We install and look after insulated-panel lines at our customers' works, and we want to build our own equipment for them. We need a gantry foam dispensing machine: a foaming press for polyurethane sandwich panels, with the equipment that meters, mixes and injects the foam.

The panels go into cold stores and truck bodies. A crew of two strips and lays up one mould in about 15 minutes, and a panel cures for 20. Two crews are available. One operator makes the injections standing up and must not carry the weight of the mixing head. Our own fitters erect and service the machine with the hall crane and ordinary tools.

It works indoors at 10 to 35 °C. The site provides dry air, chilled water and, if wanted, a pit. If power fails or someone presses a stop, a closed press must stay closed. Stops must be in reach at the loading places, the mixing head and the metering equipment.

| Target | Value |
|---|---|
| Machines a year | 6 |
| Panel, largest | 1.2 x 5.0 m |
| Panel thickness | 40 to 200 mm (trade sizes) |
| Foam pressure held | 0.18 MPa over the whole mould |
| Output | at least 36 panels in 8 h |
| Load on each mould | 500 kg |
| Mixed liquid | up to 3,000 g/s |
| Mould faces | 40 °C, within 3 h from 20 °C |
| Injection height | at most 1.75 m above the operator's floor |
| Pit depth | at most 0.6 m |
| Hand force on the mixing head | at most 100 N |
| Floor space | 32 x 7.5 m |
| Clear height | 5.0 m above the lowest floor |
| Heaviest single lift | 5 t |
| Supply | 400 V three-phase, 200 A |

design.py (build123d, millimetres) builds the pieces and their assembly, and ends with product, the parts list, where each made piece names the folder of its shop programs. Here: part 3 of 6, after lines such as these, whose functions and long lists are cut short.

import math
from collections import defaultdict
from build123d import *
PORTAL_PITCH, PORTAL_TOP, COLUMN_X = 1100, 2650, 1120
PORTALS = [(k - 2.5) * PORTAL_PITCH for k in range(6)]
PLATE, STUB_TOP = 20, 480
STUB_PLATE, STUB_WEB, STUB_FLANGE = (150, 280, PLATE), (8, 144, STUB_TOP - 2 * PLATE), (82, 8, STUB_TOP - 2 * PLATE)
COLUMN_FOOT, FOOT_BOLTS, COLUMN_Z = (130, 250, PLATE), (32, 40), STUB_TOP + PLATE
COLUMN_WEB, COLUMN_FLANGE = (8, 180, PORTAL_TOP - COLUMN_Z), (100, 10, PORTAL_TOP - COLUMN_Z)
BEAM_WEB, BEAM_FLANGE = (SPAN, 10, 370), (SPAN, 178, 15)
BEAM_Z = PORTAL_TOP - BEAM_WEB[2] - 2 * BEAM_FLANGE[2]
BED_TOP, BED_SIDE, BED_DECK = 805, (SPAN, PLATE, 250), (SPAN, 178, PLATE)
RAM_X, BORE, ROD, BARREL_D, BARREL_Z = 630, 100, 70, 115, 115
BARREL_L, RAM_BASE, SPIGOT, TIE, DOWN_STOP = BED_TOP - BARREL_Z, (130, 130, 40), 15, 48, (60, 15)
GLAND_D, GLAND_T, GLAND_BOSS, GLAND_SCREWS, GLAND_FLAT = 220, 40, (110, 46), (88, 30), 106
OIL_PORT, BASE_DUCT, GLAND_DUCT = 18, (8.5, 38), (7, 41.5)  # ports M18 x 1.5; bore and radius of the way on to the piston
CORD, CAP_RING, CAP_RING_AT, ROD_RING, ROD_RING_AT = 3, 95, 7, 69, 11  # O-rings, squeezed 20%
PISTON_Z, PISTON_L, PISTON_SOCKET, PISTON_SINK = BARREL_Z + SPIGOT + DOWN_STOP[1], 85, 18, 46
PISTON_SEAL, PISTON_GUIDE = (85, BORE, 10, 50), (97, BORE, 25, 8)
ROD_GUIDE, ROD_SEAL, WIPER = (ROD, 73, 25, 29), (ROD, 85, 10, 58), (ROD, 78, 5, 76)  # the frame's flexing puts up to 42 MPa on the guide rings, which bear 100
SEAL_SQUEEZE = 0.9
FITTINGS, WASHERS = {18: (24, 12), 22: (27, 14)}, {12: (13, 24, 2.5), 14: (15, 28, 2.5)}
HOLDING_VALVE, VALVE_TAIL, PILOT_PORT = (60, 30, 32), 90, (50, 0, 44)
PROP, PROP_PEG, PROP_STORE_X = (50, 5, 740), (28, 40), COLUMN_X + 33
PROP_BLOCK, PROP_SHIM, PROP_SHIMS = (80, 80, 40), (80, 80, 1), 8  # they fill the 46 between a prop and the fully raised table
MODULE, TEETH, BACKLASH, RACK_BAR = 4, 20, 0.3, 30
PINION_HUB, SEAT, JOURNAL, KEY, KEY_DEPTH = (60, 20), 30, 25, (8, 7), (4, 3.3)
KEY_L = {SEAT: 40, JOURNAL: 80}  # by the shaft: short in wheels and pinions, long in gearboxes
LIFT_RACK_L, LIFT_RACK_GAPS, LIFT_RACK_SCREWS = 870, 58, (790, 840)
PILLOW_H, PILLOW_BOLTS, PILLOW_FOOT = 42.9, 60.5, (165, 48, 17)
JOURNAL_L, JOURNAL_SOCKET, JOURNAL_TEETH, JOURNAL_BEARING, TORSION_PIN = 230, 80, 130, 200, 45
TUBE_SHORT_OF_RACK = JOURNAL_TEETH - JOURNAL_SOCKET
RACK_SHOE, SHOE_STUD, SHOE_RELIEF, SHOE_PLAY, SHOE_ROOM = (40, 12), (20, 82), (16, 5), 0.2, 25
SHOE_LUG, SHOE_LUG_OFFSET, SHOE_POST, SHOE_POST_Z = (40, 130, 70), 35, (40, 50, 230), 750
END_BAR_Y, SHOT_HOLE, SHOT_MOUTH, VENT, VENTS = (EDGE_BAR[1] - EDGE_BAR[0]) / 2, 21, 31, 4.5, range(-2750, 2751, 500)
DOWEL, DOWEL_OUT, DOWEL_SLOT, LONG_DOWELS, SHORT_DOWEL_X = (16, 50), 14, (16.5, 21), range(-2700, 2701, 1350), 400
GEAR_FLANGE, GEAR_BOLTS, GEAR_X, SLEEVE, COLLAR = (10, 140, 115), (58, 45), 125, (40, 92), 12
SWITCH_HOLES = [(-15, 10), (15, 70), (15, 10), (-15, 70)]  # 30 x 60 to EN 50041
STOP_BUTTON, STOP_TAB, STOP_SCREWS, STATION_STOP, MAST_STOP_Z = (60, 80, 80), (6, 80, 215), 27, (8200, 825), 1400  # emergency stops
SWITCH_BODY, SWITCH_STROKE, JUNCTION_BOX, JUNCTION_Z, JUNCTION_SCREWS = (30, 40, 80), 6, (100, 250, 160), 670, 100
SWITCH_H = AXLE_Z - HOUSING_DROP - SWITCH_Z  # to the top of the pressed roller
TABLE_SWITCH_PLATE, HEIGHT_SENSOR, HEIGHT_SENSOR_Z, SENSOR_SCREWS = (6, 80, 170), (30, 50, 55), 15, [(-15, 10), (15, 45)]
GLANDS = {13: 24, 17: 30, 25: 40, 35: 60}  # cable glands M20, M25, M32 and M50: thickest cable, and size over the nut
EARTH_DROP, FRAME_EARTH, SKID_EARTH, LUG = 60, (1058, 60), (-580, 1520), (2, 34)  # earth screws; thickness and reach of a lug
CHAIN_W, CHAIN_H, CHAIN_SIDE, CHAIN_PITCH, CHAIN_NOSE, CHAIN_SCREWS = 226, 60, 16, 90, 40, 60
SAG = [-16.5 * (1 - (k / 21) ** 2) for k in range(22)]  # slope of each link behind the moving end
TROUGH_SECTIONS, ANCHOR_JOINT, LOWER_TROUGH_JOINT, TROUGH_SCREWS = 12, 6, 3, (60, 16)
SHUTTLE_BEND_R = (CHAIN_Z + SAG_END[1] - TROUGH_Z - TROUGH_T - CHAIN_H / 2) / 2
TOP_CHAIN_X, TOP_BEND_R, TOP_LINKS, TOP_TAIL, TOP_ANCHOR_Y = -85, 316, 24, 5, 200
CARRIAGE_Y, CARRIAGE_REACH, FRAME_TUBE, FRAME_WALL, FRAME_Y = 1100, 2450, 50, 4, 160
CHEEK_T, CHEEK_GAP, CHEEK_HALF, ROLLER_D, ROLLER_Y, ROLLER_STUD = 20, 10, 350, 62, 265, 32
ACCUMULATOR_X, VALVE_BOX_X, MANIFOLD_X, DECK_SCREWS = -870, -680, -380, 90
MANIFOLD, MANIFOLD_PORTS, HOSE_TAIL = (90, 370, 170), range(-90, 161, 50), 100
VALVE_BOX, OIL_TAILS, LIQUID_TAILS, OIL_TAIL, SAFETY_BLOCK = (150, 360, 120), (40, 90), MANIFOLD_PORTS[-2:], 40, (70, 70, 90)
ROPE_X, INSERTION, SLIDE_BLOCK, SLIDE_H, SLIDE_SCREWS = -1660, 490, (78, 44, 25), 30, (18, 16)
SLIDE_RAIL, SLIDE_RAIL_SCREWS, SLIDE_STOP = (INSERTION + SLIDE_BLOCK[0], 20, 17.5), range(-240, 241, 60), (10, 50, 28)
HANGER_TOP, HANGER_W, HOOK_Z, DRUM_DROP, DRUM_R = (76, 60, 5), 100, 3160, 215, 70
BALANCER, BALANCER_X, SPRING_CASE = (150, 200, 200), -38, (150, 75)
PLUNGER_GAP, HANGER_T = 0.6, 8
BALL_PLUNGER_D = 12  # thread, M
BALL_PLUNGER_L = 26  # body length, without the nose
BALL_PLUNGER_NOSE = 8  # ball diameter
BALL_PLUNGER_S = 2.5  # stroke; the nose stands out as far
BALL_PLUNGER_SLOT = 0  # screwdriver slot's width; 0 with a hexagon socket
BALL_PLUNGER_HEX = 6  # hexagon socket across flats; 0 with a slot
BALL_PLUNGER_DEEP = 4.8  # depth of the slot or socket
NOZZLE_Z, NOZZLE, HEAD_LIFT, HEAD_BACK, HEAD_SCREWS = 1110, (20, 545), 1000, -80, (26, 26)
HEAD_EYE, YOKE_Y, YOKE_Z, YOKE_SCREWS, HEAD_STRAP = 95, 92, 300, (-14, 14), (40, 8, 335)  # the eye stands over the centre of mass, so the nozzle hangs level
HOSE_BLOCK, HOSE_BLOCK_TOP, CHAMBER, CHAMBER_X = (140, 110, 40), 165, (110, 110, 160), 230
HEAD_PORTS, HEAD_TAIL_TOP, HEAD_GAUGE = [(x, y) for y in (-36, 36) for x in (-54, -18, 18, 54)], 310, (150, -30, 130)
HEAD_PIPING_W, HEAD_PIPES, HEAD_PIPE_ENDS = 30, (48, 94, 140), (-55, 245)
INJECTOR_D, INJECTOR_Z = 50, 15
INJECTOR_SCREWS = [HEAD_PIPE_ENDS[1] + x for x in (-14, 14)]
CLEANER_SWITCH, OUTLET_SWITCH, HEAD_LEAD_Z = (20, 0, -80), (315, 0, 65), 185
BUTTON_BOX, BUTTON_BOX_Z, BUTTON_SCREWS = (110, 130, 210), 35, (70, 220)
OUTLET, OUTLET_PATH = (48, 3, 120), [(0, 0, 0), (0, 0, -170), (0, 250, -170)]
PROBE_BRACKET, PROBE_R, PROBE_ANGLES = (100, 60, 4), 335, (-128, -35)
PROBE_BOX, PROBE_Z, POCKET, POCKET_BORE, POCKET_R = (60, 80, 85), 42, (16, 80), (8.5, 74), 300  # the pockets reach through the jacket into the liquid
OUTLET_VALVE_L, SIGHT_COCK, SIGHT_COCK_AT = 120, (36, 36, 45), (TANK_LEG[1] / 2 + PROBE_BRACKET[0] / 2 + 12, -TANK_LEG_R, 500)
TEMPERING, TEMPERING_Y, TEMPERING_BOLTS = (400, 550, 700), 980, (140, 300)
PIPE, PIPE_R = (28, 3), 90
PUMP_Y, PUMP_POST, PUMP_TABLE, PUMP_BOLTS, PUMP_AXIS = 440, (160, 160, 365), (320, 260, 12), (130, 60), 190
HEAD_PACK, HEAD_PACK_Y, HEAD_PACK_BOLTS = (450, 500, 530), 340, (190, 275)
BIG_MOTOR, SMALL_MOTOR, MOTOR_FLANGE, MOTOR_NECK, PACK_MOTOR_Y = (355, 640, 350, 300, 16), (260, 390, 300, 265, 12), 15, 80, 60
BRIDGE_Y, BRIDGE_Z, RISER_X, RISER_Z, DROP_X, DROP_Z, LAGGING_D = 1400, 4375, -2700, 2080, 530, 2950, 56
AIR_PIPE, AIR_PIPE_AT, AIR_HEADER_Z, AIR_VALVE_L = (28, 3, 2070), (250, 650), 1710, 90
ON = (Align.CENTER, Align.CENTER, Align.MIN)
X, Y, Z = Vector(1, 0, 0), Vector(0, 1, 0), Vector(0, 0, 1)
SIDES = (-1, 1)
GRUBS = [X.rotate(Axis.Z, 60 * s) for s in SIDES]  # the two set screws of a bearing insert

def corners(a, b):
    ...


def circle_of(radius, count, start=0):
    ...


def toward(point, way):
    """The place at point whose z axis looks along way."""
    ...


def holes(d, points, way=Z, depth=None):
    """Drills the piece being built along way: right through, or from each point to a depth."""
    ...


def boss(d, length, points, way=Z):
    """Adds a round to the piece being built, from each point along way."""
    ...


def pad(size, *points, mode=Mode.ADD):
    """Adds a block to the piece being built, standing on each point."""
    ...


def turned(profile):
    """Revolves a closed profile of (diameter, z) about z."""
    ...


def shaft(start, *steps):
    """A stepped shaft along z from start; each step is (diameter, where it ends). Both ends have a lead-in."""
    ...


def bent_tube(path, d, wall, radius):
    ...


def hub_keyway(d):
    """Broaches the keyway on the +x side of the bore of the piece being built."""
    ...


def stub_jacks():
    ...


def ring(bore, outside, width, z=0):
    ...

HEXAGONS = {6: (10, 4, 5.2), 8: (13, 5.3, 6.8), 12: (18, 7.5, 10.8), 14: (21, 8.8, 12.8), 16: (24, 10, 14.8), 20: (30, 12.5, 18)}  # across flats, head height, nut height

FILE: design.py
CAP_HEADS = {5: (8.5, 4), 6: (10, 5), 8: (13, 6), 10: (16, 8), 12: (18, 10), 16: (24, 14), 20: (30, 17)}  # head, key


def hexagon(flats, start, end):
    with BuildPart() as prism:
        with BuildSketch(Plane.XY.offset(start)):
            RegularPolygon(flats / 2, 6, major_radius=False)
        extrude(amount=end - start)
    return prism.part


def make_bolt(d, length):
    with BuildPart() as bolt:
        add(hexagon(HEXAGONS[d][0], 0, HEXAGONS[d][1]))
        boss(d, length, [(0, 0, 0)], -Z)
    return bolt.part


def make_nut(d, height=None):
    with BuildPart() as nut:
        add(hexagon(HEXAGONS[d][0], 0, height or HEXAGONS[d][2]))
        holes(d, [(0, 0)])
    return nut.part


def make_lock_nut():
    with BuildPart() as nut:
        add(make_nut(12))
        add(turned([(12, 10.8), (17, 10.8), (14.4, 14.4), (12, 14.4)]))
    return nut.part


def make_screw(d, length):
    with BuildPart() as screw:
        Cylinder(CAP_HEADS[d][0] / 2, d, align=ON)
        boss(d, length, [(0, 0, 0)], -Z)
        add(hexagon(CAP_HEADS[d][1], 0.45 * d, d), mode=Mode.SUBTRACT)
    return screw.part


def make_sunk_screw(d, length):
    with BuildPart() as screw:
        add(turned([(0, -length), (d, -length), (d, -0.62 * d), (2.24 * d, 0), (0, 0)]))
        add(hexagon(d / 2 + 1, -0.4 * d, 0), mode=Mode.SUBTRACT)
    return screw.part


def make_button_screw(d, length):
    head, height = 1.75 * d, 0.55 * d
    with BuildPart() as screw:
        add(turned([(0, -length), (d, -length), (d, 0), (head, 0), (head, 1), (0.8 * head, 0.4 * d), (head / 2, height), (0, height)]))
        add(hexagon(d / 2 + 1, 0.4 * height, height), mode=Mode.SUBTRACT)
    return screw.part


def make_stud(d, length):
    with BuildPart() as stud:
        boss(d, length, [(0, 0, 0)], -Z)
    return stud.part


def make_dowel():
    return shaft(0, DOWEL)


def make_spring_pin(d, length):
    return ring(0.6 * d, d, length, -length / 2)


def make_key(length):
    """Lies along x with its underside on z = 0."""
    with BuildPart() as piece:
        with BuildSketch():
            SlotOverall(length, KEY[0])
        extrude(amount=KEY[1])
        chamfer(piece.edges().filter_by(Plane.XY), 0.3)
    return piece.part


def make_piston_seal():
    return ring(PISTON_SEAL[0], BORE + 2 * SEAL_SQUEEZE, PISTON_SEAL[2])


def make_rod_seal():
    return ring(ROD - 2 * SEAL_SQUEEZE, *ROD_SEAL[1:3])


def make_o_ring(bore):
    with BuildPart() as seal:
        Torus((bore + CORD) / 2, CORD / 2)
    return seal.part


def make_eye_bolt():
    with BuildPart() as eye:
        boss(10, 17, [(0, 0, 0)], -Z)
        Cylinder(12.5, 8, align=ON)
        boss(45, 10, [(0, -5, 24)], Y)
        holes(25, [(0, 0, 24)], Y)
    return eye.part


def make_fitting(thread, height, shut=0):
    """A fitting or valve whose stud points down from z = 0; its seal, captive under the hexagon, is not drawn"""
    size, stud = FITTINGS[thread]
    with BuildPart() as fitting:
        boss(thread, stud, [(0, 0, 0)], -Z)
        add(hexagon(size, 0, 6))
        Cylinder(size / 2 - 1, height, align=ON)
        holes(0.65 * thread, [(0, 0, -stud)], Z, stud + height - shut)
    return fitting.part


def make_elbow(thread):
    """A banjo, whose tail points toward +x. Only its hollow bolt turns, so the tail needs no room to swing; bolt and eye are drawn as one"""
    size, stud = FITTINGS[thread]
    middle = elbow_height(size)
    with BuildPart() as elbow:
        boss(thread, stud, [(0, 0, 0)], -Z)
        Cylinder(size / 2 + 3, 2 * middle, align=ON)
        add(hexagon(size, 2 * middle, 2 * middle + 8))
        boss(0.7 * size, 1.5 * size, [(0, 0, middle)], X)
        holes(0.65 * thread, [(0, 0, -stud)], Z, stud + size)
        holes(0.6 * thread, [(0, 0, middle)], X, 2 * size)
    return elbow.part


def make_holding_valve():
    """A pilot check valve in a banjo body: oil leaves the cylinder only while the lowering line is under pressure."""
    middle = elbow_height(FITTINGS[OIL_PORT][0])
    with BuildPart() as valve:
        add(make_elbow(OIL_PORT))
        pad(HOLDING_VALVE, (HOLDING_VALVE[0] / 2 + 10, 0, 0))
        boss(20, VALVE_TAIL - HOLDING_VALVE[0], [(HOLDING_VALVE[0], 0, middle)], X)
        boss(12, PILOT_PORT[2] - HOLDING_VALVE[2], [PILOT_PORT], -Z)
        holes(0.6 * OIL_PORT, [(0, 0, middle)], X, VALVE_TAIL)
    return valve.part


def make_pressure_gauge():
    with BuildPart() as gauge:
        add(make_fitting(22, 32, 12))
        boss(63, 28, [(0, -14, 58)], Y)
    return gauge.part


def make_vent_cock():
    with BuildPart() as cock:
        add(make_fitting(22, 42, 20))
        boss(36, 12, [(0, 0, 42)])
    return cock.part


def make_outlet_valve():
    """Lies along y, with its lever at open."""
    with BuildPart() as valve:
        boss(OUTLET[0], OUTLET_VALVE_L, [(0, 0, 0)], Y)
        boss(76, OUTLET_VALVE_L - 50, [(0, 25, 0)], Y)
        boss(20, 62, [(0, OUTLET_VALVE_L / 2, 0)])
        pad((24, 160, 6), (0, OUTLET_VALVE_L / 2 + 65, 62))
        holes(OUTLET[0] - 2 * OUTLET[1], [(0, 0, 0)], Y)
    return valve.part


def make_air_valve():
    """Stands upright, with its lever at open."""
    with BuildPart() as valve:
        boss(AIR_PIPE[0], AIR_VALVE_L, [(0, 0, 0)])
        add(hexagon(41, 20, AIR_VALVE_L - 20))
        boss(12, 38, [(0, 0, AIR_VALVE_L / 2)], -Y)
        pad((18, 4, 110), (0, -38, AIR_VALVE_L / 2 - 100))
        holes(AIR_PIPE[0] - 2 * AIR_PIPE[1], [(0, 0)])
    return valve.part


def make_sight_cock():
    """An angle cock: the sight tube stands on it, and the pipe from the outlet comes in from +x."""
    w, depth, height = SIGHT_COCK
    with BuildPart() as cock:
        Box(*SIGHT_COCK, align=ON)
        add(hexagon(24, height, height + 20))
        boss(18, w, [(0, 0, 28)], X)
        boss(12, depth, [(0, 0, 28)], -Y)
        pad((22, 5, 80), (0, -depth, -40))  # lever
        holes(8, [(0, 0, 0)], Z, 14)
    return cock.part


def make_bung():
    """Its inner end lies on z = 0."""
    d = SHOT_HOLE + 0.4
    return turned([(0, 0), (d - 2, 0), (d, 3), (d, 33), (13, 36), (13, 54), (18, 56), (18, 60), (0, 60)])


def make_ball_plunger_body():
    r = BALL_PLUNGER_NOSE / 2
    lip = 0.12 * r
    mouth = math.sqrt(r * r - max(0, r - BALL_PLUNGER_S - lip) ** 2) + 0.02
    with BuildPart() as body:
        with Locations((0, 0, -BALL_PLUNGER_L / 2)):
            Cylinder(BALL_PLUNGER_D / 2, BALL_PLUNGER_L)
        chamfer(body.edges().filter_by(GeomType.CIRCLE), 0.08 * BALL_PLUNGER_D)
        with Locations((0, 0, -lip / 2)):
            Cylinder(mouth, lip, mode=Mode.SUBTRACT)  # rolled in, keeps the ball
        with Locations((0, 0, -lip - 0.3 * BALL_PLUNGER_L)):
            Cylinder(r + 0.05, 0.6 * BALL_PLUNGER_L, mode=Mode.SUBTRACT)  # room for the spring
        if BALL_PLUNGER_SLOT:
            with Locations((0, 0, BALL_PLUNGER_DEEP / 2 - BALL_PLUNGER_L)):
                Box(2 * BALL_PLUNGER_D, BALL_PLUNGER_SLOT, BALL_PLUNGER_DEEP, mode=Mode.SUBTRACT)
        else:
            with BuildSketch(Plane.XY.offset(-BALL_PLUNGER_L)):
                RegularPolygon(BALL_PLUNGER_HEX / 2, 6, major_radius=False)
            extrude(amount=BALL_PLUNGER_DEEP, mode=Mode.SUBTRACT)
    return body.part


def make_ball_plunger_ball():
    with BuildPart() as ball:
        with Locations((0, 0, BALL_PLUNGER_S - BALL_PLUNGER_NOSE / 2)):
            Sphere(BALL_PLUNGER_NOSE / 2)
    return ball.part


def elbow_height(size):
    return size / 2 + 4


def make_buffer(size, stud):
    with BuildPart() as buffer:
        Cylinder(size[0] / 2, size[1], align=ON)
        boss(*stud, [(0, 0, 0)], -Z)
    return buffer.part


def make_edge_bush(hole, bore, length):
    """Guards a cable from the edge of a hole; its collar lies on z = 0."""
    return turned([(bore, 3), (hole + 5, 3), (hole + 5, 0), (hole + 0.4, 0), (hole + 0.4, -length), (bore, -length)])


def make_cable_lug():
    t, reach = LUG
    with BuildPart() as lug:
        Cylinder(8, t, align=ON)
        pad((reach, 10, t), (reach / 2, 0, 0))
        boss(9, reach / 2, [(reach / 2, 0, 5)], X)
        holes(8.4, [(0, 0)])
    return lug.part


# ---------------------------------------------------------------- bought units


def make_pillow_housing():
    with BuildPart() as housing:
        Box(*PILLOW_FOOT, align=ON)
        fillet(housing.edges().filter_by(Axis.Z), 12)
        pad((82, 31, PILLOW_H), (0, 0, 0))
        boss(82, 31, [(0, -15.5, PILLOW_H)], Y)
        boss(7, 10, [(0, 0, PILLOW_H + 39)])  # grease nipple
        for s in SIDES:
            holes(62, [(0, s * 9.5, PILLOW_H)], s * Y, 20)
        holes(39.8, [(0, 0, PILLOW_H)], Y)
        with BuildSketch():
            with Locations((-PILLOW_BOLTS, 0), (PILLOW_BOLTS, 0)):
                SlotOverall(21, 17)  # the backlash is set along these
        extrude(amount=PILLOW_FOOT[2], mode=Mode.SUBTRACT)
    return housing.part


def make_pillow_ring():
    with BuildPart() as inner:
        add(ring(SEAT, 39.7, 38.1, -15.9))
        for way in GRUBS:
            holes(6, [(0, 0, 17)], way, 30)
    return inner.part


def make_gearbox(size):
    """Helical-worm gearbox: the output flange lies on x = 0, the output along x, the motor's flange on top."""
    centres, neck, motor_d, _ = size
    half = centres + 9
    with BuildPart() as box:
        pad(GEAR_FLANGE, (GEAR_FLANGE[0] / 2, 0, -GEAR_FLANGE[2] / 2))
        pad((84, 2 * half, 2 * half), (GEAR_X, 0, -half))
        fillet(box.edges().filter_by(Axis.X), 10)
        boss(104, 26, [(0, 0, 0)], X)
        boss(72, GEAR_X + 45, [(0, 0, 0)], X)
        boss(76, neck + half - 10, [(GEAR_X, -centres, 10 - half)])  # worm barrel
        boss(motor_d - 16, 12, [(GEAR_X, -centres, neck - 12)])
        if neck > 3 * centres:
            with BuildSketch(Plane.XY.offset(half + 15)):  # helical first stage, with its cooling ribs
                with Locations((GEAR_X, 12 - centres)):
                    RectangleRounded(motor_d - 26, motor_d, 24)
                    with GridLocations(0, 28, 1, 3):
                        Rectangle(motor_d - 14, 6)
                    with GridLocations(28, 0, 3, 1):
                        Rectangle(6, motor_d + 12)
            extrude(amount=neck - half - 60)
        holes(94, [(0, 0, 0)], X, 18)
        holes(SLEEVE[0] + 0.2, [(0, 0, 0)], X)
        holes(9, [(0, y, z) for y, z in corners(*GEAR_BOLTS)], X, GEAR_FLANGE[0])
    return box.part

def make_motor(d, length):
    """Finned three-phase motor standing on its flange, with the fan cowl on top and the terminal box toward +x."""
    with BuildPart() as motor:
        boss(d, 0.4 * length, [(0, 0, 0.6 * length)])
        fillet(motor.edges().group_by(Axis.Z)[-1], 0.1 * d)
        with BuildSketch(Plane.XY.offset(12)):
            Circle(0.43 * d)
            with PolarLocations(0.45 * d, 20):
                Rectangle(0.09 * d, 0.03 * d)
        extrude(amount=0.6 * length - 12)
        Cylinder(d / 2 - 4, 12, align=ON)
        pad((0.4 * d, 0.6 * d, 0.6 * d), (0.58 * d, 0, 25))
        with BuildSketch(Plane.XY.offset(length)):
            with PolarLocations(0.24 * d, 12):
                Rectangle(0.22 * d, 0.05 * d)
        extrude(amount=-4, mode=Mode.SUBTRACT)
    return motor.part


def motor_bolts(size):
    return circle_of(size[3] / 2, 4, 45)


def make_flange_motor(size):
    d, length, flange, pitch_circle, bolt = size
    with BuildPart() as motor:
        Cylinder(flange / 2, MOTOR_FLANGE, align=ON)
        Cylinder(pitch_circle / 2 - 25, MOTOR_NECK, align=ON)
        with Locations((0, 0, MOTOR_NECK)):
            add(make_motor(d, length - MOTOR_NECK))
        holes(bolt + 2.5, [(x, y, 0) for x, y in motor_bolts(size)], Z, MOTOR_FLANGE)
    return motor.part


def terminal(d):
    """Where the cable enters a motor's terminal box, from below."""
    return Vector(0.68 * d, 0, 25)


def make_output_sleeve(collar=0):
    """A gearbox's hollow output; a collar takes the set screw that locks it along its shaft."""
    with BuildPart() as sleeve:
        add(ring(JOURNAL, SLEEVE[0], SLEEVE[1] + collar, -SLEEVE[1] / 2))
        hub_keyway(JOURNAL)
        if collar:
            holes(6, [(0, 0, (SLEEVE[1] + collar) / 2)], Y, SLEEVE[0])
    return sleeve.part


def make_limit_switch():
    """Body of a roller lever switch to EN 50041."""
    depth, width, height = SWITCH_BODY
    with BuildPart() as switch:
        pad(SWITCH_BODY, (depth / 2, 0, 0))
        pad((depth - 2, width - 6, 32), (depth / 2, 0, height))
        boss(18, 18, [(depth / 2, 0, 0)], -Z)
        holes(5.3, [(0, y, z) for y, z in SWITCH_HOLES], X)
        pad((12.1, 12.1, 40), (depth / 2, 0, height), mode=Mode.SUBTRACT)
    return switch.part


def make_switch_plunger():
    """As it stands when pressed."""
    depth, width, height = SWITCH_BODY
    roller = SWITCH_H - 9
    with BuildPart() as plunger:
        pad((12, 12, 48), (depth / 2, 0, height + 1))
        pad((depth, width - 6, 20), (depth / 2, 0, roller - 24))
        boss(18, 16, [(-6, 0, roller)], X)
    return plunger.part


def make_height_sensor():
    """Looks up at the table."""
    with BuildPart() as sensor:
        pad(HEIGHT_SENSOR, (HEIGHT_SENSOR[0] / 2, 0, 0))
        boss(20, 4, [(HEIGHT_SENSOR[0] / 2, 0, HEIGHT_SENSOR[2])])
        holes(5.3, [(0, y, z) for y, z in SENSOR_SCREWS], X)
    return sensor.part


def enclosure(size):
    """A box with round corners and the seam of its lid."""
    with BuildPart() as box:
        Box(*size, align=ON)
        fillet(box.edges().filter_by(Axis.X), 8)
        pad((2, size[1], size[2]), (size[0] / 2 - 18, 0, 0), mode=Mode.SUBTRACT)
        pad((2, size[1] - 8, size[2] - 8), (size[0] / 2 - 18, 0, 4))
    return box.part


def box_screws(size, back=0):
    return [(-size[0] / 2 - back, s * JUNCTION_SCREWS, size[2] / 2) for s in SIDES]


def make_wall_box(size, glands):
    with BuildPart() as box:
        add(enclosure(size))
        for thickest, points in glands.items():
            boss(GLANDS[thickest], 20, [(x, y, 0) for x, y in points], -Z)
        holes(8, box_screws(size), X, 14)
    return box.part


def make_button_box():
    face = BUTTON_BOX[0] / 2
    with BuildPart() as box:
        add(enclosure(BUTTON_BOX))
        boss(28, 14, [(face, y, z) for y in (-28, 28) for z in (115, 165)], X)
        boss(24, 20, [(face, 0, 45)], X)
        boss(40, 14, [(face + 20, 0, 45)], X)  # emergency stop
        boss(20, 20, [(0, 0, BUTTON_BOX[2])])
        holes(8, [(-face, 0, z - BUTTON_BOX_Z) for z in BUTTON_SCREWS], X, 14)
    return box.part


def make_stop_button():
    face, middle = STOP_BUTTON[0] / 2, STOP_BUTTON[2] / 2
    with BuildPart() as box:
        add(enclosure(STOP_BUTTON))
        boss(24, 20, [(face, 0, middle)], X)
        boss(40, 14, [(face + 20, 0, middle)], X)
        boss(20, 20, [(0, 0, 0)], -Z)
        holes(5, stop_screws(), X, 14)
    return box.part


def stop_screws(back=0):
    return [(-STOP_BUTTON[0] / 2 - back, 0, STOP_BUTTON[2] / 2 + s * STOP_SCREWS) for s in SIDES]


def make_probe_box():
    with BuildPart() as box:
        add(enclosure(PROBE_BOX))
        boss(POCKET_BORE[0] - 0.5, PROBE_R - POCKET_R + POCKET_BORE[1] - 4, [(0, 0, PROBE_Z)], -X)  # stem, bedded in heat paste
        holes(8, [(0, 0, 0)], Z, 14)
    return box.part


def deck_threads():
    holes(8, [(0, s * DECK_SCREWS, 0) for s in SIDES], Z, 14)


def make_valve_box():
    with BuildPart() as box:
        add(enclosure(VALVE_BOX))
        boss(22, OIL_TAIL, [(0, s * y, VALVE_BOX[2]) for s in SIDES for y in OIL_TAILS])
        deck_threads()
    return box.part


def make_accumulator():
    with BuildPart() as vessel:
        boss(150, 560, [(0, -280, 95)], Y)
        fillet(vessel.edges().filter_by(GeomType.CIRCLE), 55)
        boss(36, 620, [(0, -310, 95)], Y)
        pad(SAFETY_BLOCK, (0, 345, 50))
        boss(36, 50, [(0, 345, 50 + SAFETY_BLOCK[2])])  # solenoid of the dump valve
        boss(50, 25, [(-SAFETY_BLOCK[0] / 2, 345, 95)], -X)  # gauge
        pad((110, 40, 60), *[(0, s * DECK_SCREWS, 0) for s in SIDES])
        deck_threads()
    return vessel.part


def make_manifold():
    with BuildPart() as block:
        Box(*MANIFOLD, align=ON)
        for d, length in ((26, HOSE_TAIL), (38, 25)):
            boss(d, length, [(0, s * y, MANIFOLD[2]) for s in SIDES for y in LIQUID_TAILS])
        boss(26, 40, [(MANIFOLD[0] / 2, y, MANIFOLD[2] - 25) for y in MANIFOLD_PORTS], X)
        deck_threads()
    return block.part


def make_roller_stud():
    """The shoulder lies on z = 0, the M20 stud below it."""
    return turned([(0, -ROLLER_STUD), (20, -ROLLER_STUD), (20, 0), (30, 0), (30, CHEEK_GAP + 30), (0, CHEEK_GAP + 30)])


def make_roller():
    flange = CHEEK_GAP - 1
    return turned([(30.1, 2), (78, 2), (78, flange), (ROLLER_D, flange), (ROLLER_D, CHEEK_GAP + 30), (30.1, CHEEK_GAP + 30)])


def make_slide_rail():
    with BuildPart() as bar:
        Box(*SLIDE_RAIL, align=ON)
        pad((SLIDE_RAIL[0], 4, 4), *[(0, s * SLIDE_RAIL[1] / 2, 9) for s in SIDES], mode=Mode.SUBTRACT)
        holes(6, [(x, 0) for x in SLIDE_RAIL_SCREWS])
        holes(9.5, [(x, 0, 9) for x in SLIDE_RAIL_SCREWS], Z, 10)
    return bar.part


def make_slide_block():
    with BuildPart() as block:
        pad(SLIDE_BLOCK, (0, 0, SLIDE_H - SLIDE_BLOCK[2]))
        Box(SLIDE_BLOCK[0], SLIDE_RAIL[1] + 0.1, SLIDE_RAIL[2] + 0.1, align=ON, mode=Mode.SUBTRACT)
        pad((SLIDE_BLOCK[0], 3.8, 3.9), *[(0, s * SLIDE_RAIL[1] / 2, 9.05) for s in SIDES])
        holes(5, [(x, y, SLIDE_H) for x, y in corners(*SLIDE_SCREWS)], -Z, 6)
    return block.part


def make_balancer_case():
    """Hangs by its swivel shackle from the origin; the rope leaves plumb below it, between two guards."""
    (length, width, height), (spring_d, spring_l) = BALANCER, SPRING_CASE
    back, bottom = BALANCER_X - length / 2, -DRUM_DROP - height / 2

    def across(x):
        return Plane((x, DRUM_R, -DRUM_DROP), x_dir=Y, z_dir=X)

    with BuildPart() as case:
        with BuildSketch(across(back)):
            RectangleRounded(width, height, 45)
        extrude(amount=length)
        chamfer(case.edges().filter_by(Plane.YZ), 8)
        with BuildSketch(*[across(back + x) for x in range(18, length - 15, 27)]):  # ribs
            RectangleRounded(width + 12, height + 12, 40)
        extrude(amount=6)
        boss(22, length - 6, [(back + 3, DRUM_R + y, z - DRUM_DROP) for y, z in corners(width / 2 - 10, height / 2 - 10)], X)  # screw bosses
        with BuildSketch(across(back)):  # spring housing
            Circle(spring_d / 2)
            with PolarLocations(spring_d / 2, 8):
                Rectangle(22, 8)
        extrude(amount=-spring_l)
        boss(50, 10, [(back - spring_l, DRUM_R, -DRUM_DROP)], -X)
        boss(26, 175, [(back - spring_l + 22, DRUM_R - 62, -DRUM_DROP - 80)])  # worm that sets the spring
        pad((22, 60, 50), *[(x, 5, bottom - 32) for x in (back + 20, 22)])
        boss(52, 24, [(0, 8, height / 2 - DRUM_DROP - 10)])
        boss(20, DRUM_DROP - height / 2 - 30, [(0, 0, height / 2 - DRUM_DROP)])
        with BuildSketch(Plane.XZ):
            SlotCenterPoint((0, -15), (0, 0), 34)
        extrude(amount=14, both=True)
        pad((40, HANGER_T + 0.2, 50), (0, 0, -28), mode=Mode.SUBTRACT)
        holes(12.5, [(0, 0, 0)], Y)
        holes(2 * DRUM_R + 20.2, [(-20.1, DRUM_R, -DRUM_DROP)], X, 40.2)
        holes(16, [(0, 0, -DRUM_DROP)], -Z, 200)
    return case.part


def make_balancer_drum():
    rim, core = 2 * DRUM_R + 20, 2 * DRUM_R - 5
    return turned([(0, -20), (rim, -20), (rim, -15), (core, -15), (core, 15), (rim, 15), (rim, 20), (0, 20)])


def make_mixing_head():
    """L-shaped high-pressure head: the cleaning piston lies in line with the nozzle, the control piston square to it."""
    rear, front = CHAMBER_X - CHAMBER[0] / 2, CHAMBER_X + CHAMBER[0] / 2
    with BuildPart() as head:
        pad(CHAMBER, (CHAMBER_X, 0, -45))
        pad(HOSE_BLOCK, (0, 0, HOSE_BLOCK_TOP - HOSE_BLOCK[2]))
        pad((30, 84, 84), (HEAD_BACK + 15, 0, -42))
        boss(120, 45, [(-5, -YOKE_Y, 85)], -Y)  # recirculation valve
        chamfer(head.edges(), 4)
        boss(44, 62, [(-5, -YOKE_Y, 85)], -Y)
        boss(22, YOKE_Y, [(-5, 0, 117)], -Y)
        boss(66, rear - HEAD_BACK - 30, [(HEAD_BACK + 30, 0, 0)], X)  # cleaning cylinder
        boss(10, rear - HEAD_BACK - 30, [(HEAD_BACK + 30, y, z) for y, z in corners(31, 31)], X)
        pad((44, 2 * YOKE_Y, 56), (HEAD_EYE, 0, -28))  # trunnion block
        pad((36, 36, 100), (-5, 0, 25))
        boss(48, 55, [(front, 0, 0)], X)
        boss(NOZZLE[0], NOZZLE[1] - front, [(front, 0, 0)], X)
        chamfer(head.edges().group_by(Axis.X)[-1], 2)
        holes(14, [(NOZZLE[1], 0, 0)], -X, 300)
        boss(60, 70, [(CHAMBER_X - 15, 0, -45)], -Z)  # control cylinder
        boss(16, -CLEANER_SWITCH[2], [CLEANER_SWITCH])  # proximity switches
        boss(16, OUTLET_SWITCH[2] - 15, [OUTLET_SWITCH], -Z)
        pad((56, 40, 40), (HEAD_GAUGE[0] + 8, HEAD_GAUGE[1], HEAD_GAUGE[2] - 40))
        for d, points, way, depth in head_threads():
            holes(d, points, way, depth)
    return head.part


def head_threads():
    return [*[(10, [(x, s * CHAMBER[1] / 2, INJECTOR_Z) for x in INJECTOR_SCREWS], -s * Y, 20) for s in SIDES],
            (8, [(HEAD_BACK, y, z) for y, z in corners(*HEAD_SCREWS)], X, 16), *[(8, [(HEAD_EYE, s * YOKE_Y, z) for z in YOKE_SCREWS], -s * Y, 16) for s in SIDES],
            (18, [(x, y, HOSE_BLOCK_TOP) for x, y in HEAD_PORTS], -Z, 18), (22, [HEAD_GAUGE], -Z, 20)]


def make_head_piping():
    """One side's injector, with the steel pipes and unions that feed it from the hose block."""
    (start, end), (low, middle, high) = HEAD_PIPE_ENDS, HEAD_PIPES
    with BuildPart() as piping:
        pad((26, HEAD_PIPING_W, high - low + 32), *[(x, 0, low - 16) for x in HEAD_PIPE_ENDS])
        chamfer(piping.edges(), 3)
        boss(INJECTOR_D, HEAD_PIPING_W, [(end, -HEAD_PIPING_W / 2, INJECTOR_Z)], Y)
        boss(15, end - start, [(start, 0, z) for z in HEAD_PIPES], X)
        with Locations(*[toward((x, 0, z), X) for x in (start + 13, end - 31) for z in HEAD_PIPES]):
            add(hexagon(22, 0, 18))
        boss(12, (high - middle) * math.sqrt(2), [(125, 0, high)], (X - Z).normalized())  # bypass
        holes(11, [(x, 0, INJECTOR_Z) for x in INJECTOR_SCREWS], Y)
    return piping.part


def make_hose_end():
    """A straight adapter with the swivel nut and the crimped ferrule of a hose."""
    height = HEAD_TAIL_TOP - HOSE_BLOCK_TOP
    with BuildPart() as end:
        add(make_fitting(18, height))
        add(hexagon(27, 35, 57))
        add(ring(20, 30, 60, height - 60))
        holes(0.65 * 18, [(0, 0)])
    return end.part


def make_metering_pump():
    """Axial piston pump with its filter, bell housing and foot; the motor's flange looks toward +y."""
    with BuildPart() as pump:
        Box(300, 170, 15, align=ON)
        pad((180, 30, PUMP_AXIS - 60), (0, 0, 15))
        with Locations(toward((0, 0, PUMP_AXIS), Y)):
            add(turned([(0, -330), (90, -330), (90, -290), (150, -280), (150, -100), (180, -100), (260, 76), (350, 76), (350, 100), (0, 100)]))
        holes(BIG_MOTOR[4], [(x, 100, PUMP_AXIS + z) for x, z in motor_bolts(BIG_MOTOR)], -Y, 24)
        boss(30, 130, [(0, -200, PUMP_AXIS)])
        boss(80, 150, [(0, -200, PUMP_AXIS)], -Z)
        holes(13.5, [(x, y, 0) for x, y in corners(*PUMP_BOLTS)], Z, 15)
    return pump.part


def make_pipe_lagging():
    path = [(RISER_X, 0, RISER_Z + 120), (RISER_X, 0, BRIDGE_Z), (DROP_X, 0, BRIDGE_Z), (DROP_X, 0, DROP_Z + 120)]
    return bent_tube(path, LAGGING_D, (LAGGING_D - PIPE[0]) / 2, PIPE_R)


def oil_tank(size, motor):
    with BuildPart() as tank:
        pad((size[0], size[1], size[2] - 100), (0, 0, 90))
        fillet(tank.edges().filter_by(Axis.Z), 20)
        pad((size[0] + 20, size[1] + 20, 10), (0, 0, size[2] - 10))
        pad((50, 50, 90), *[(x, y, 0) for x, y in corners(size[0] / 2 - 35, size[1] / 2 - 35)])
        pad((180, 120, 160), (0, 80 - size[1] / 2, size[2]))  # valve bank
        boss(44, 320, [(-160, 80 - size[1] / 2, size[2] + 125)], X)
        boss(70, 60, [(size[0] / 2 - 45, size[1] / 2 - 45, size[2])])  # filler
        holes(motor[4], [(x, PACK_MOTOR_Y + y, size[2]) for x, y in motor_bolts(motor)], -Z, 24)
    return tank.part


def make_head_pack():
    with BuildPart() as pack:
        add(oil_tank(HEAD_PACK, SMALL_MOTOR))
        pad((50, HEAD_PACK[1] + 90, 10), *[(s * HEAD_PACK_BOLTS[0], 0, 0) for s in SIDES])
        holes(9, corners(*HEAD_PACK_BOLTS))
    return pack.part


def make_floor_cabinet(size):
    with BuildPart() as cabinet:
        with Locations((0, 0, 60)):
            add(enclosure((size[0], size[1], size[2] - 60)))
        pad((60, 60, 60), *[(x, y, 0) for x, y in corners(size[0] / 2 - 60, size[1] / 2 - 50)])
        pad((10, 500, 12), *[(size[0] / 2, 0, 200 + 35 * k) for k in range(8)], mode=Mode.SUBTRACT)  # vents
        boss(65, 35, [(size[0] / 2, 0, size[2] - 150)], X)  # main switch
    return cabinet.part


def make_tempering_unit():
    with BuildPart() as unit:
        add(make_floor_cabinet(TEMPERING))
        pad((60, TEMPERING[1] + 90, 10), *[(s * TEMPERING_BOLTS[0], 0, 0) for s in SIDES])
        holes(9, corners(*TEMPERING_BOLTS))
    return unit.part


def pivots(start, slopes):
    """The (y, z) of each pin of an energy chain whose links have those slopes."""
    out = [start]
    for a in map(math.radians, slopes):
        out.append((out[-1][0] + CHAIN_PITCH * math.cos(a), out[-1][1] + CHAIN_PITCH * math.sin(a)))
    return out


def bend_pivots(radius, tail):
    count = round(math.pi * radius / CHAIN_PITCH)
    arc = [(radius * math.sin(math.pi * k / count), radius * math.cos(math.pi * k / count)) for k in range(count + 1)]
    return [(-CHAIN_PITCH, radius), *arc, *[(-CHAIN_PITCH * (k + 1), -radius) for k in range(tail)]]


SAG_PIVOTS, ANCHOR_PIVOTS, SHUTTLE_BEND_PIVOTS = pivots((CHAIN_NOSE, 0), SAG), pivots((0, 0), [0, 0]), bend_pivots(SHUTTLE_BEND_R, 9)
TOP_PIVOTS, TOP_BEND_PIVOTS = pivots((CHAIN_NOSE, 0), [0] * TOP_LINKS + [-8]), bend_pivots(TOP_BEND_R, TOP_TAIL)[3:]
TOP_BEND_Y, PARTING = CARRIAGE_Y - FRAME_Y - TOP_PIVOTS[TOP_LINKS][0], 4


def link_places(points):
    return [Location(((a[0] + b[0]) / 2, (a[1] + b[1]) / 2), math.degrees(math.atan2(b[1] - a[1], b[0] - a[0]))) for a, b in zip(points, points[1:])]


def chain_links(points):
    """Two bands of links, with a stay on every other one."""
    with BuildPart() as chain:
        with BuildSketch(Plane.YZ.offset(-CHAIN_W / 2), Plane.YZ.offset(CHAIN_W / 2 - CHAIN_SIDE)):
            with Locations(*link_places(points)):
                Rectangle(CHAIN_PITCH - 20, CHAIN_H - 8)
            with Locations(*points):
                Circle(CHAIN_H / 2)
        extrude(amount=CHAIN_SIDE)
        with BuildSketch(Plane.YZ):
            with Locations(*[place * Pos(0, -21) for place in link_places(points)[1::2]]):
                Rectangle(16, 6)
        extrude(amount=CHAIN_W / 2 - 1, both=True)
    return chain.part


def make_chain_end(points):
    with BuildPart() as chain:
        add(chain_links(points))
        pad((CHAIN_W, 8, CHAIN_H - 8), (0, 4, 4 - CHAIN_H / 2))
        pad((CHAIN_SIDE, CHAIN_NOSE, CHAIN_H - 8), *[(s * (CHAIN_W - CHAIN_SIDE) / 2, CHAIN_NOSE / 2, 4 - CHAIN_H / 2) for s in SIDES])
        holes(9, [(s * CHAIN_SCREWS, 0, 0) for s in SIDES], Y, 8)
    return chain.part


def make_carriage_chain():
    with BuildPart() as chain:
        add(make_chain_end(TOP_PIVOTS))
        split(bisect_by=Plane.XY.offset(-CHAIN_H / 2 - 1))
    return chain.part


def make_carriage_chain_bend():
    with BuildPart() as chain:
        add(chain_links(TOP_BEND_PIVOTS))
        split(bisect_by=Plane.XY.offset(TOP_BEND_R - CHAIN_H / 2 - 1 - PARTING), keep=Keep.BOTTOM)
    return chain.part


def make_chain_anchor():
    with BuildPart() as chain:
        add(chain_links(ANCHOR_PIVOTS))
        pad((CHAIN_W - 2, 56, 3), (0, 0, -CHAIN_H / 2))
        holes(9, corners(*TROUGH_SCREWS))
    return chain.part


def make_chain_stay():
    """The snap-in aluminium stay that closes a link's outer side."""
    with BuildPart() as stay:
        pad((16, 6, CHAIN_W - 2 * CHAIN_SIDE), (0, 21, CHAIN_SIDE - CHAIN_W / 2))
    return stay.part


def make_chain_pin():
    """The head of the double pin that locks two links together."""
    with BuildPart() as pin:
        with BuildSketch():
            SlotOverall(68, 24)
        extrude(amount=2.2)
    return pin.part


# ---------------------------------------------------------------- where each copy goes, and in which order

PLACES, BODIES = defaultdict(list), defaultdict(list)
JOINS, JOINTS, STOPS, COUPLES, FOLLOWERS, DRIVES, CABLES, GROUPS, SWITCHES = [], [], [], [], [], [], [], [], []
HERE, HALF_TURN, ALONG_X, UPSIDE_DOWN = Location(), Rot(0, 0, 180), toward((0, 0, 0), X), Rot(180, 0, 0)
ENDS = {"far": HERE, "near": HALF_TURN}
HOSE, LEAD, EARTH_LEAD = "black rubber", "light grey plastic", "#8fbf2a plastic"
WATER_HOSE, HOSE_PITCH, ON_FLOOR = 22, 24, 12


def side(s):
    return HERE if s > 0 else HALF_TURN


def join(kind, copy, others):
    JOINS.extend([copy, other, kind] for other in ([others] if isinstance(others, str) else others))


class Unit:
    """Copies that are built together, with their own coordinates, the body they move with, and their steps."""

    def __init__(self, name, place=HERE, body="frame", steps=None):
        self.name, self.place, self.body, self.steps = name, place, body, [] if steps is None else steps

    def aside(self, name, place=HERE, body=None):
        """A group that is built aside first."""
        return Unit(name, self.place * place, body or self.body)

    def at(self, place, body=None):
        """The same group, seen from another place."""
        return Unit(self.name, self.place * place, body or self.body, self.steps)

    def point(self, p):
        return (self.place * Pos(Vector(p))).position

    def way(self, v):
        return [round(c, 5) for c in self.point(v) - self.place.position]

    def copy(self, piece, place=HERE, body=None):
        PLACES[piece].append(self.place * place)
        name = f"{piece}-{len(PLACES[piece])}"
        BODIES[body or self.body].append(name)
        return name

    def step(self, copies, way=Z, travel=300):
        if isinstance(way, str):
            self.steps.append({"put": copies, "in_place": way})
        elif isinstance(way, list):
            self.steps.append({"put": copies, "path": [self.way(move) for move in way]})
        else:
            self.steps.append({"put": copies, "from": self.way(way), "travel": travel} if self.steps else {"put": copies})

    def put(self, piece, place=HERE, way=Z, travel=300, body=None, **joins):
        name = self.copy(piece, place, body)
        self.step([name], way, travel)
        for kind, others in joins.items():
            join(kind, name, others)
        return name

    def fit(self, group, way=Z, travel=300):
        GROUPS.append(group.name)
        name = f"{group.name} {GROUPS.count(group.name)}"
        self.steps.append({"group": name, "steps": group.steps})
        self.step(["@" + name], way, travel)

    def screws(self, piece, points, way=Z, body=None, travel=70, then=()):
        """Fasteners whose heads bear at the points and look along way; then: their further moves outward."""
        names = [self.copy(piece, toward(p, way), body) for p in points]
        self.step(names, [way * travel, *then] if then else way, travel)
        return names

    def joint(self, name, kind, on, at, axis, moves=None, **more):
        JOINTS.append({"name": name, "type": kind, "on": on, "moves": moves or name, "at": list(self.point(at)), "axis": self.way(axis), **more})

    def via(self, *points, bend=None):
        """Corners of a cable's way on this unit's body."""
        return [(self.body, self.point(p), bend) for p in points]


def cable(d, finish, way):
    """Lays a cable, hose or pipe from corner to corner, with bends of four diameters where there is room, or as the way names them."""
    # Its ties and clamps, and the unions and tees where it meets another line, are not drawn
    legs = [b[1] - a[1] for a, b in zip(way, way[1:])]
    through = [(way[0][0], way[0][1], legs[0])]
    for k, (body, corner, bend) in enumerate(way[1:-1]):
        before, after = legs[k], legs[k + 1]
        lead = min(bend or 4 * d, before.length * (0.5 if k else 1), after.length * (0.5 if k < len(legs) - 2 else 1))
        for p, leg in ((corner - before.normalized() * lead, before), (corner + after.normalized() * lead, after)):
            if (p - through[-1][1]).length > 1 and (p - way[-1][1]).length > 1:
                through.append((body, p, leg))
    through.append((way[-1][0], way[-1][1], legs[-1]))
    CABLES.append({"d": d, "finish": finish, "through": [[body, list(p), list(leg.normalized())] for body, p, leg in through]})


def earth(unit, place, then=()):
    """Screws a cable lug to a bare spot; gives the start of its lead."""
    seat = unit.at(place)
    for piece, z in (("Cable lug", 0), ("Screw M8x10", LUG[0])):
        seat.screws(piece, [(0, 0, z)], travel=20, then=then)
    return seat.via((LUG[1], 0, 5), (LUG[1] + 25, 0, 8))


def elbow(unit, thread, place, then=()):
    """Bolts on a banjo elbow; gives the end of its tail and the way that points."""
    size, fitting = FITTINGS[thread][0], unit.at(place)
    unit.step([fitting.copy(f"Elbow M{thread}")], [(place * Pos(0, 0, 15)).position - place.position, *then])
    tail = (place * Pos(1.5 * size, 0, elbow_height(size))).position
    return tail, (place * Pos(1, 0, 0)).position - place.position


def gearmotor(unit, kind, size, place, output, turning, box_turn=0):
    """Pushes a gearmotor on its shaft; gives its fixed and its turning part, and the start of its cable."""
    motor_place = place * Pos(GEAR_X, -size[0], size[1]) * Rot(0, 0, box_turn)
    parts = [unit.copy(f"{kind} gearbox", place), unit.copy(f"{kind} motor", motor_place), unit.copy(f"{kind} output", output, turning)]
    unit.at(place).step(parts, X)
    return [parts[0], parts[2]], unit.at(motor_place).via(terminal(size[2]), terminal(size[2]) - 90 * Z)


def flange_bolts(unit, place):
    for s in SIDES:
        unit.at(place).screws("Bolt M8x20", [(GEAR_FLANGE[0], s * GEAR_BOLTS[0], e * GEAR_BOLTS[1]) for e in SIDES], X, travel=45, then=[-150 * Z])


def lock_collar(output):
    output.screws("Set screw M6x6", [(0, (JOURNAL - 0.03) / 2 + 6, (SLEEVE[1] + COLLAR) / 2)], Y, travel=10)


def flange_motor(seat, piece, size, way=Z):
    """Bolts a motor on; gives the start of its cable."""
    seat.put(piece, way=way, travel=30)
    for x, y in motor_bolts(size):
        seat.screws({12: "Bolt M12x30", 16: "Bolt M16x35"}[size[4]], [(x, y, MOTOR_FLANGE)], travel=45, then=[Vector(x, y).normalized() * 50, 700 * Z])
    return seat.via(*[(0.78 * size[0] + out, 0, MOTOR_NECK + 80) for out in (0, 85)])


def key(unit, d, z):
    unit.put(f"Key {KEY_L[d]}", Location(Plane((d / 2 - KEY_DEPTH[0], 0, z), x_dir=Z, z_dir=X)), X, 20)


def nearest(piece, point):
    return f"{piece}-{1 + min(range(len(PLACES[piece])), key=lambda k: (PLACES[piece][k].position - point).length)}"


def jack_screws(unit, points):
    unit.screws("Set screw M16x20", [(x, y, PLATE) for x, y in points], travel=25)


def upright(unit, kind, foot, z, depth):
    """An I-section standing on its foot plate."""
    web = unit.put(f"{kind} web", Pos(0, 0, z), weld=foot)
    return [web] + [unit.put(f"{kind} flange", Pos(0, s * depth / 2, z), s * Y, weld=[foot, web]) for s in SIDES]


def lay_portal(plant, y):
    site, portal = plant.at(Pos(0, y, 0)), plant.aside("portal", Pos(0, y, 0))
    deck = portal.put("Bed deck", Pos(0, 0, BED_TOP - PLATE))
    bed = [deck] + [portal.put("Bed side", Pos(0, s * (BED_DECK[1] - PLATE) / 2, BED_TOP - PLATE - BED_SIDE[2]), -Z, weld=deck) for s in SIDES]
    beam = portal.aside("upper beam")
    lower = beam.put("Beam lower flange", Pos(0, 0, BEAM_Z))
    web = beam.put("Beam web", Pos(0, 0, BEAM_Z + BEAM_FLANGE[2]), weld=lower)
    top = beam.put("Beam top flange", Pos(0, 0, PORTAL_TOP - BEAM_FLANGE[2]), weld=web)
    for s in SIDES:
        stub, column = site.aside("stub leg", Pos(s * COLUMN_X, 0, 0)), portal.aside("column", Pos(s * COLUMN_X, 0, 0))
        stub.put("Stub head", Pos(0, 0, STUB_TOP - PLATE), weld=upright(stub, "Stub", stub.put("Stub base"), PLATE, STUB_WEB[1] + STUB_FLANGE[1]))
        jack_screws(stub, stub_jacks())
        site.fit(stub)
        plates = upright(column, "Column", column.put("Column foot", Pos(0, 0, STUB_TOP)), COLUMN_Z, COLUMN_WEB[1] + COLUMN_FLANGE[1])
        portal.fit(column, s * X)
        join("weld", plates[0], [*bed, lower, web, top])
        if s < 0:
            portal.fit(beam, X)
    site.fit(portal)
    for e in SIDES:
        site.screws("Bolt M16x40", [(x + e * FOOT_BOLTS[0], b, STUB_TOP - PLATE) for x, b in corners(COLUMN_X, FOOT_BOLTS[1])], -Z, then=[150 * e * X, 500 * Y])
    return {"deck": deck, "lower": lower, "top": top}


OIL_MAINS = ((450, BARREL_Z - RAM_BASE[2] / 2), (410, 480))  # x and z of the raising and the lowering line on each side


def lay_cylinder(plant, s, y):
    site = plant.at(Pos(s * RAM_X, y, 0) * side(s))
    cylinder, ram, gland = site.aside("cylinder"), site.aside("ram", Pos(0, 0, PISTON_Z), "table"), site.aside("gland", Pos(0, 0, BED_TOP))
    piston = ram.put("Piston")
    ram.put("Piston seal", Pos(0, 0, PISTON_SEAL[3]), travel=60)
    ram.put("Piston guide ring", Pos(0, 0, PISTON_GUIDE[3]), "wound")
    ram.put("Rod O-ring", Pos(0, 0, PISTON_L - PISTON_SOCKET + ROD_RING_AT), travel=30)
    ram.put("Piston rod", Pos(0, 0, PISTON_L - PISTON_SOCKET))
    ram.screws("Screw M20x50", [(0, 0, PISTON_SINK)], -Z)
    gland.put("Cylinder gland")
    gland.put("Rod guide ring", Pos(0, 0, ROD_GUIDE[3]), "wound")
    gland.put("Rod seal", Pos(0, 0, ROD_SEAL[3]), travel=60)
    gland.put("Wiper", Pos(0, 0, WIPER[3]), travel=40)
    gland.put("Cap O-ring", Pos(0, 0, -CAP_RING_AT), -Z, 30)
    base = cylinder.put("Cylinder base", Pos(0, 0, BARREL_Z))
    cylinder.put("Cap O-ring", Pos(0, 0, BARREL_Z + CAP_RING_AT), travel=40)
    barrel = cylinder.put("Cylinder barrel", Pos(0, 0, BARREL_Z))
    cylinder.fit(ram, travel=BARREL_L)
    cylinder.fit(gland)
    cylinder.screws("Tie rod", [(a, b, BED_TOP + 30) for a, b in corners(TIE, TIE)], travel=850)  # class 10.9, drawn up to 60 kN each
    cylinder.screws("Nut M16", [(a, b, BARREL_Z - RAM_BASE[2]) for a, b in corners(TIE, TIE)], -Z)
    site.fit(cylinder, [800 * Z, 500 * Y, 1000 * X])
    for piece, up in (("Washer M12", 0), ("Screw M12x60", WASHERS[12][2])):
        site.screws(piece, [(a, b, BED_TOP + GLAND_T + up) for a, b in corners(*GLAND_SCREWS)])
    (up_x, up_z), (down_x, down_z) = OIL_MAINS
    tail, way = elbow(site, OIL_PORT, toward((-GLAND_FLAT, 0, BED_TOP + GLAND_T / 2), -X) * side(-s * y), [400 * Y])
    knee = tail + 120 * way
    cable(15, "zinc steel", site.via(tail, knee, (knee.X, knee.Y, down_z), (down_x - RAM_X, knee.Y, down_z)))
    port, middle = toward((-RAM_BASE[0] / 2, 0, up_z), -X) * side(-s * y), elbow_height(FITTINGS[OIL_PORT][0])
    site.put("Holding valve", port, [-15 * X, 400 * Y])
    cable(15, "zinc steel", site.at(port).via((VALVE_TAIL, 0, middle), (abs(knee.Y), 0, middle)) + site.via((up_x - RAM_X, knee.Y, up_z)))
    cable(6, "zinc steel", site.at(port).via(PILOT_PORT, Vector(PILOT_PORT) + 30 * Z) + site.via((down_x - RAM_X + 30, knee.Y, down_z)))
    return barrel, piston, base


def pillow_block(shaft_unit, ring_place, housing_place):
    """Slides a pillow block along a journal and locks its ring; the housing's place is in the plant's coordinates."""
    screws_up = ring_place * Rot(0, 0, math.degrees(math.atan2(shaft_unit.way(Y)[2], shaft_unit.way(X)[2])))
    shaft_unit.step([Unit("plant").copy("Pillow block", housing_place), shaft_unit.copy("Pillow block ring", screws_up)], Z, 160)
    for way in GRUBS:
        shaft_unit.at(screws_up).screws("Set screw M6x6", [way * ((SEAT - 0.03) / 2 + 6) + 17 * Z], way, travel=8)


def pinion_on(unit, place, then=()):
    """place: the pinion's hub face, on a keyed seat."""
    seat = unit.at(place)
    key(seat, SEAT, (PINION_HUB[1] + RACK_BAR) / 2)
    pinion = unit.put("Pinion", place, [(place * Pos(0, 0, 150)).position - place.position, *then])
    seat.screws("Set screw M8x10", [(SEAT / 2 - KEY_DEPTH[0] + KEY[1] + 10, 0, PINION_HUB[1] / 2 + 2)], X, travel=15)
    return pinion


def end_journal(shaft_unit, teeth, way, tube):
    """A journal with its pinion, whose teeth lie at that point, and its pillow block, pinned into a torsion tube."""
    journal = shaft_unit.aside("journal", toward(Vector(teeth) - way * JOURNAL_TEETH, way))
    stub = journal.put("End journal")
    pinion = pinion_on(journal, Pos(0, 0, JOURNAL_TEETH - RACK_BAR / 2 - PINION_HUB[1]))
    foot = Pos(Vector(teeth) + way * (JOURNAL_BEARING - JOURNAL_TEETH) - Z * PILLOW_H) * Rot(0, 0, 90 * way.X)
    pillow_block(journal, Pos(0, 0, JOURNAL_BEARING), shaft_unit.place * foot)
    shaft_unit.fit(journal, way)
    pin = Vector(teeth) - way * (TUBE_SHORT_OF_RACK + TORSION_PIN)
    shaft_unit.put("Spring pin 10", toward(pin, way.cross(Z)), way.cross(Z), 60, press=[stub, tube])
    return pinion, foot


def pillow_bolts(unit, feet, then=()):
    for foot in feet:
        for piece, up in (("Washer M14", 0), ("Bolt M14x35", WASHERS[14][2])):
            unit.at(foot).screws(piece, [(s * PILLOW_BOLTS, 0, PILLOW_FOOT[2] + up) for s in SIDES], travel=40, then=then)


def lift_rack(unit, place, way):
    name = unit.put("Lift rack", place, way, 1100, "table")
    unit.at(place, "table").screws("Screw M10x45", [(RACK_BAR, 0, z) for z in LIFT_RACK_SCREWS], X)
    return name


def rack_shoe(seat, holder, turn, carrier):
    """seat: on a rack's back at its pinion's height, with x toward the pinion."""
    seat.put(holder, Pos(-SHOE_ROOM - SHOE_LUG[0] / 2, 0, 0) * turn, weld=carrier)
    seat.put("Rack shoe", toward((-SHOE_PLAY, 0, 0), -X), X, SHOE_STUD[1])
    seat.screws("Thin nut M20", [(-SHOE_ROOM - SHOE_LUG[0], 0, 0)], -X, travel=20, then=[150 * Z])


def lay_props(plant, portals):
    """The props are kept on the feet of two columns, on the side away from the head."""
    for k in (1, 4):
        store = Vector(PROP_STORE_X, PORTALS[k], COLUMN_Z)
        foot = nearest("Column foot", store)
        plant.put("Prop peg", Pos(0, PORTALS[k], BED_TOP), weld=portals[k]["deck"])
        under, z = portals[k]["deck"], BED_TOP
        for piece, size in [("Prop shim", PROP_SHIM)] * PROP_SHIMS + [("Prop block", PROP_BLOCK)]:
            under, z = plant.put(piece, Pos(0, PORTALS[k], z), rests=under), z + size[2]
        plant.put("Prop peg", Pos(store), weld=foot)
        plant.put("Service prop", Pos(store), [50 * Z, 300 * X], rests=foot)
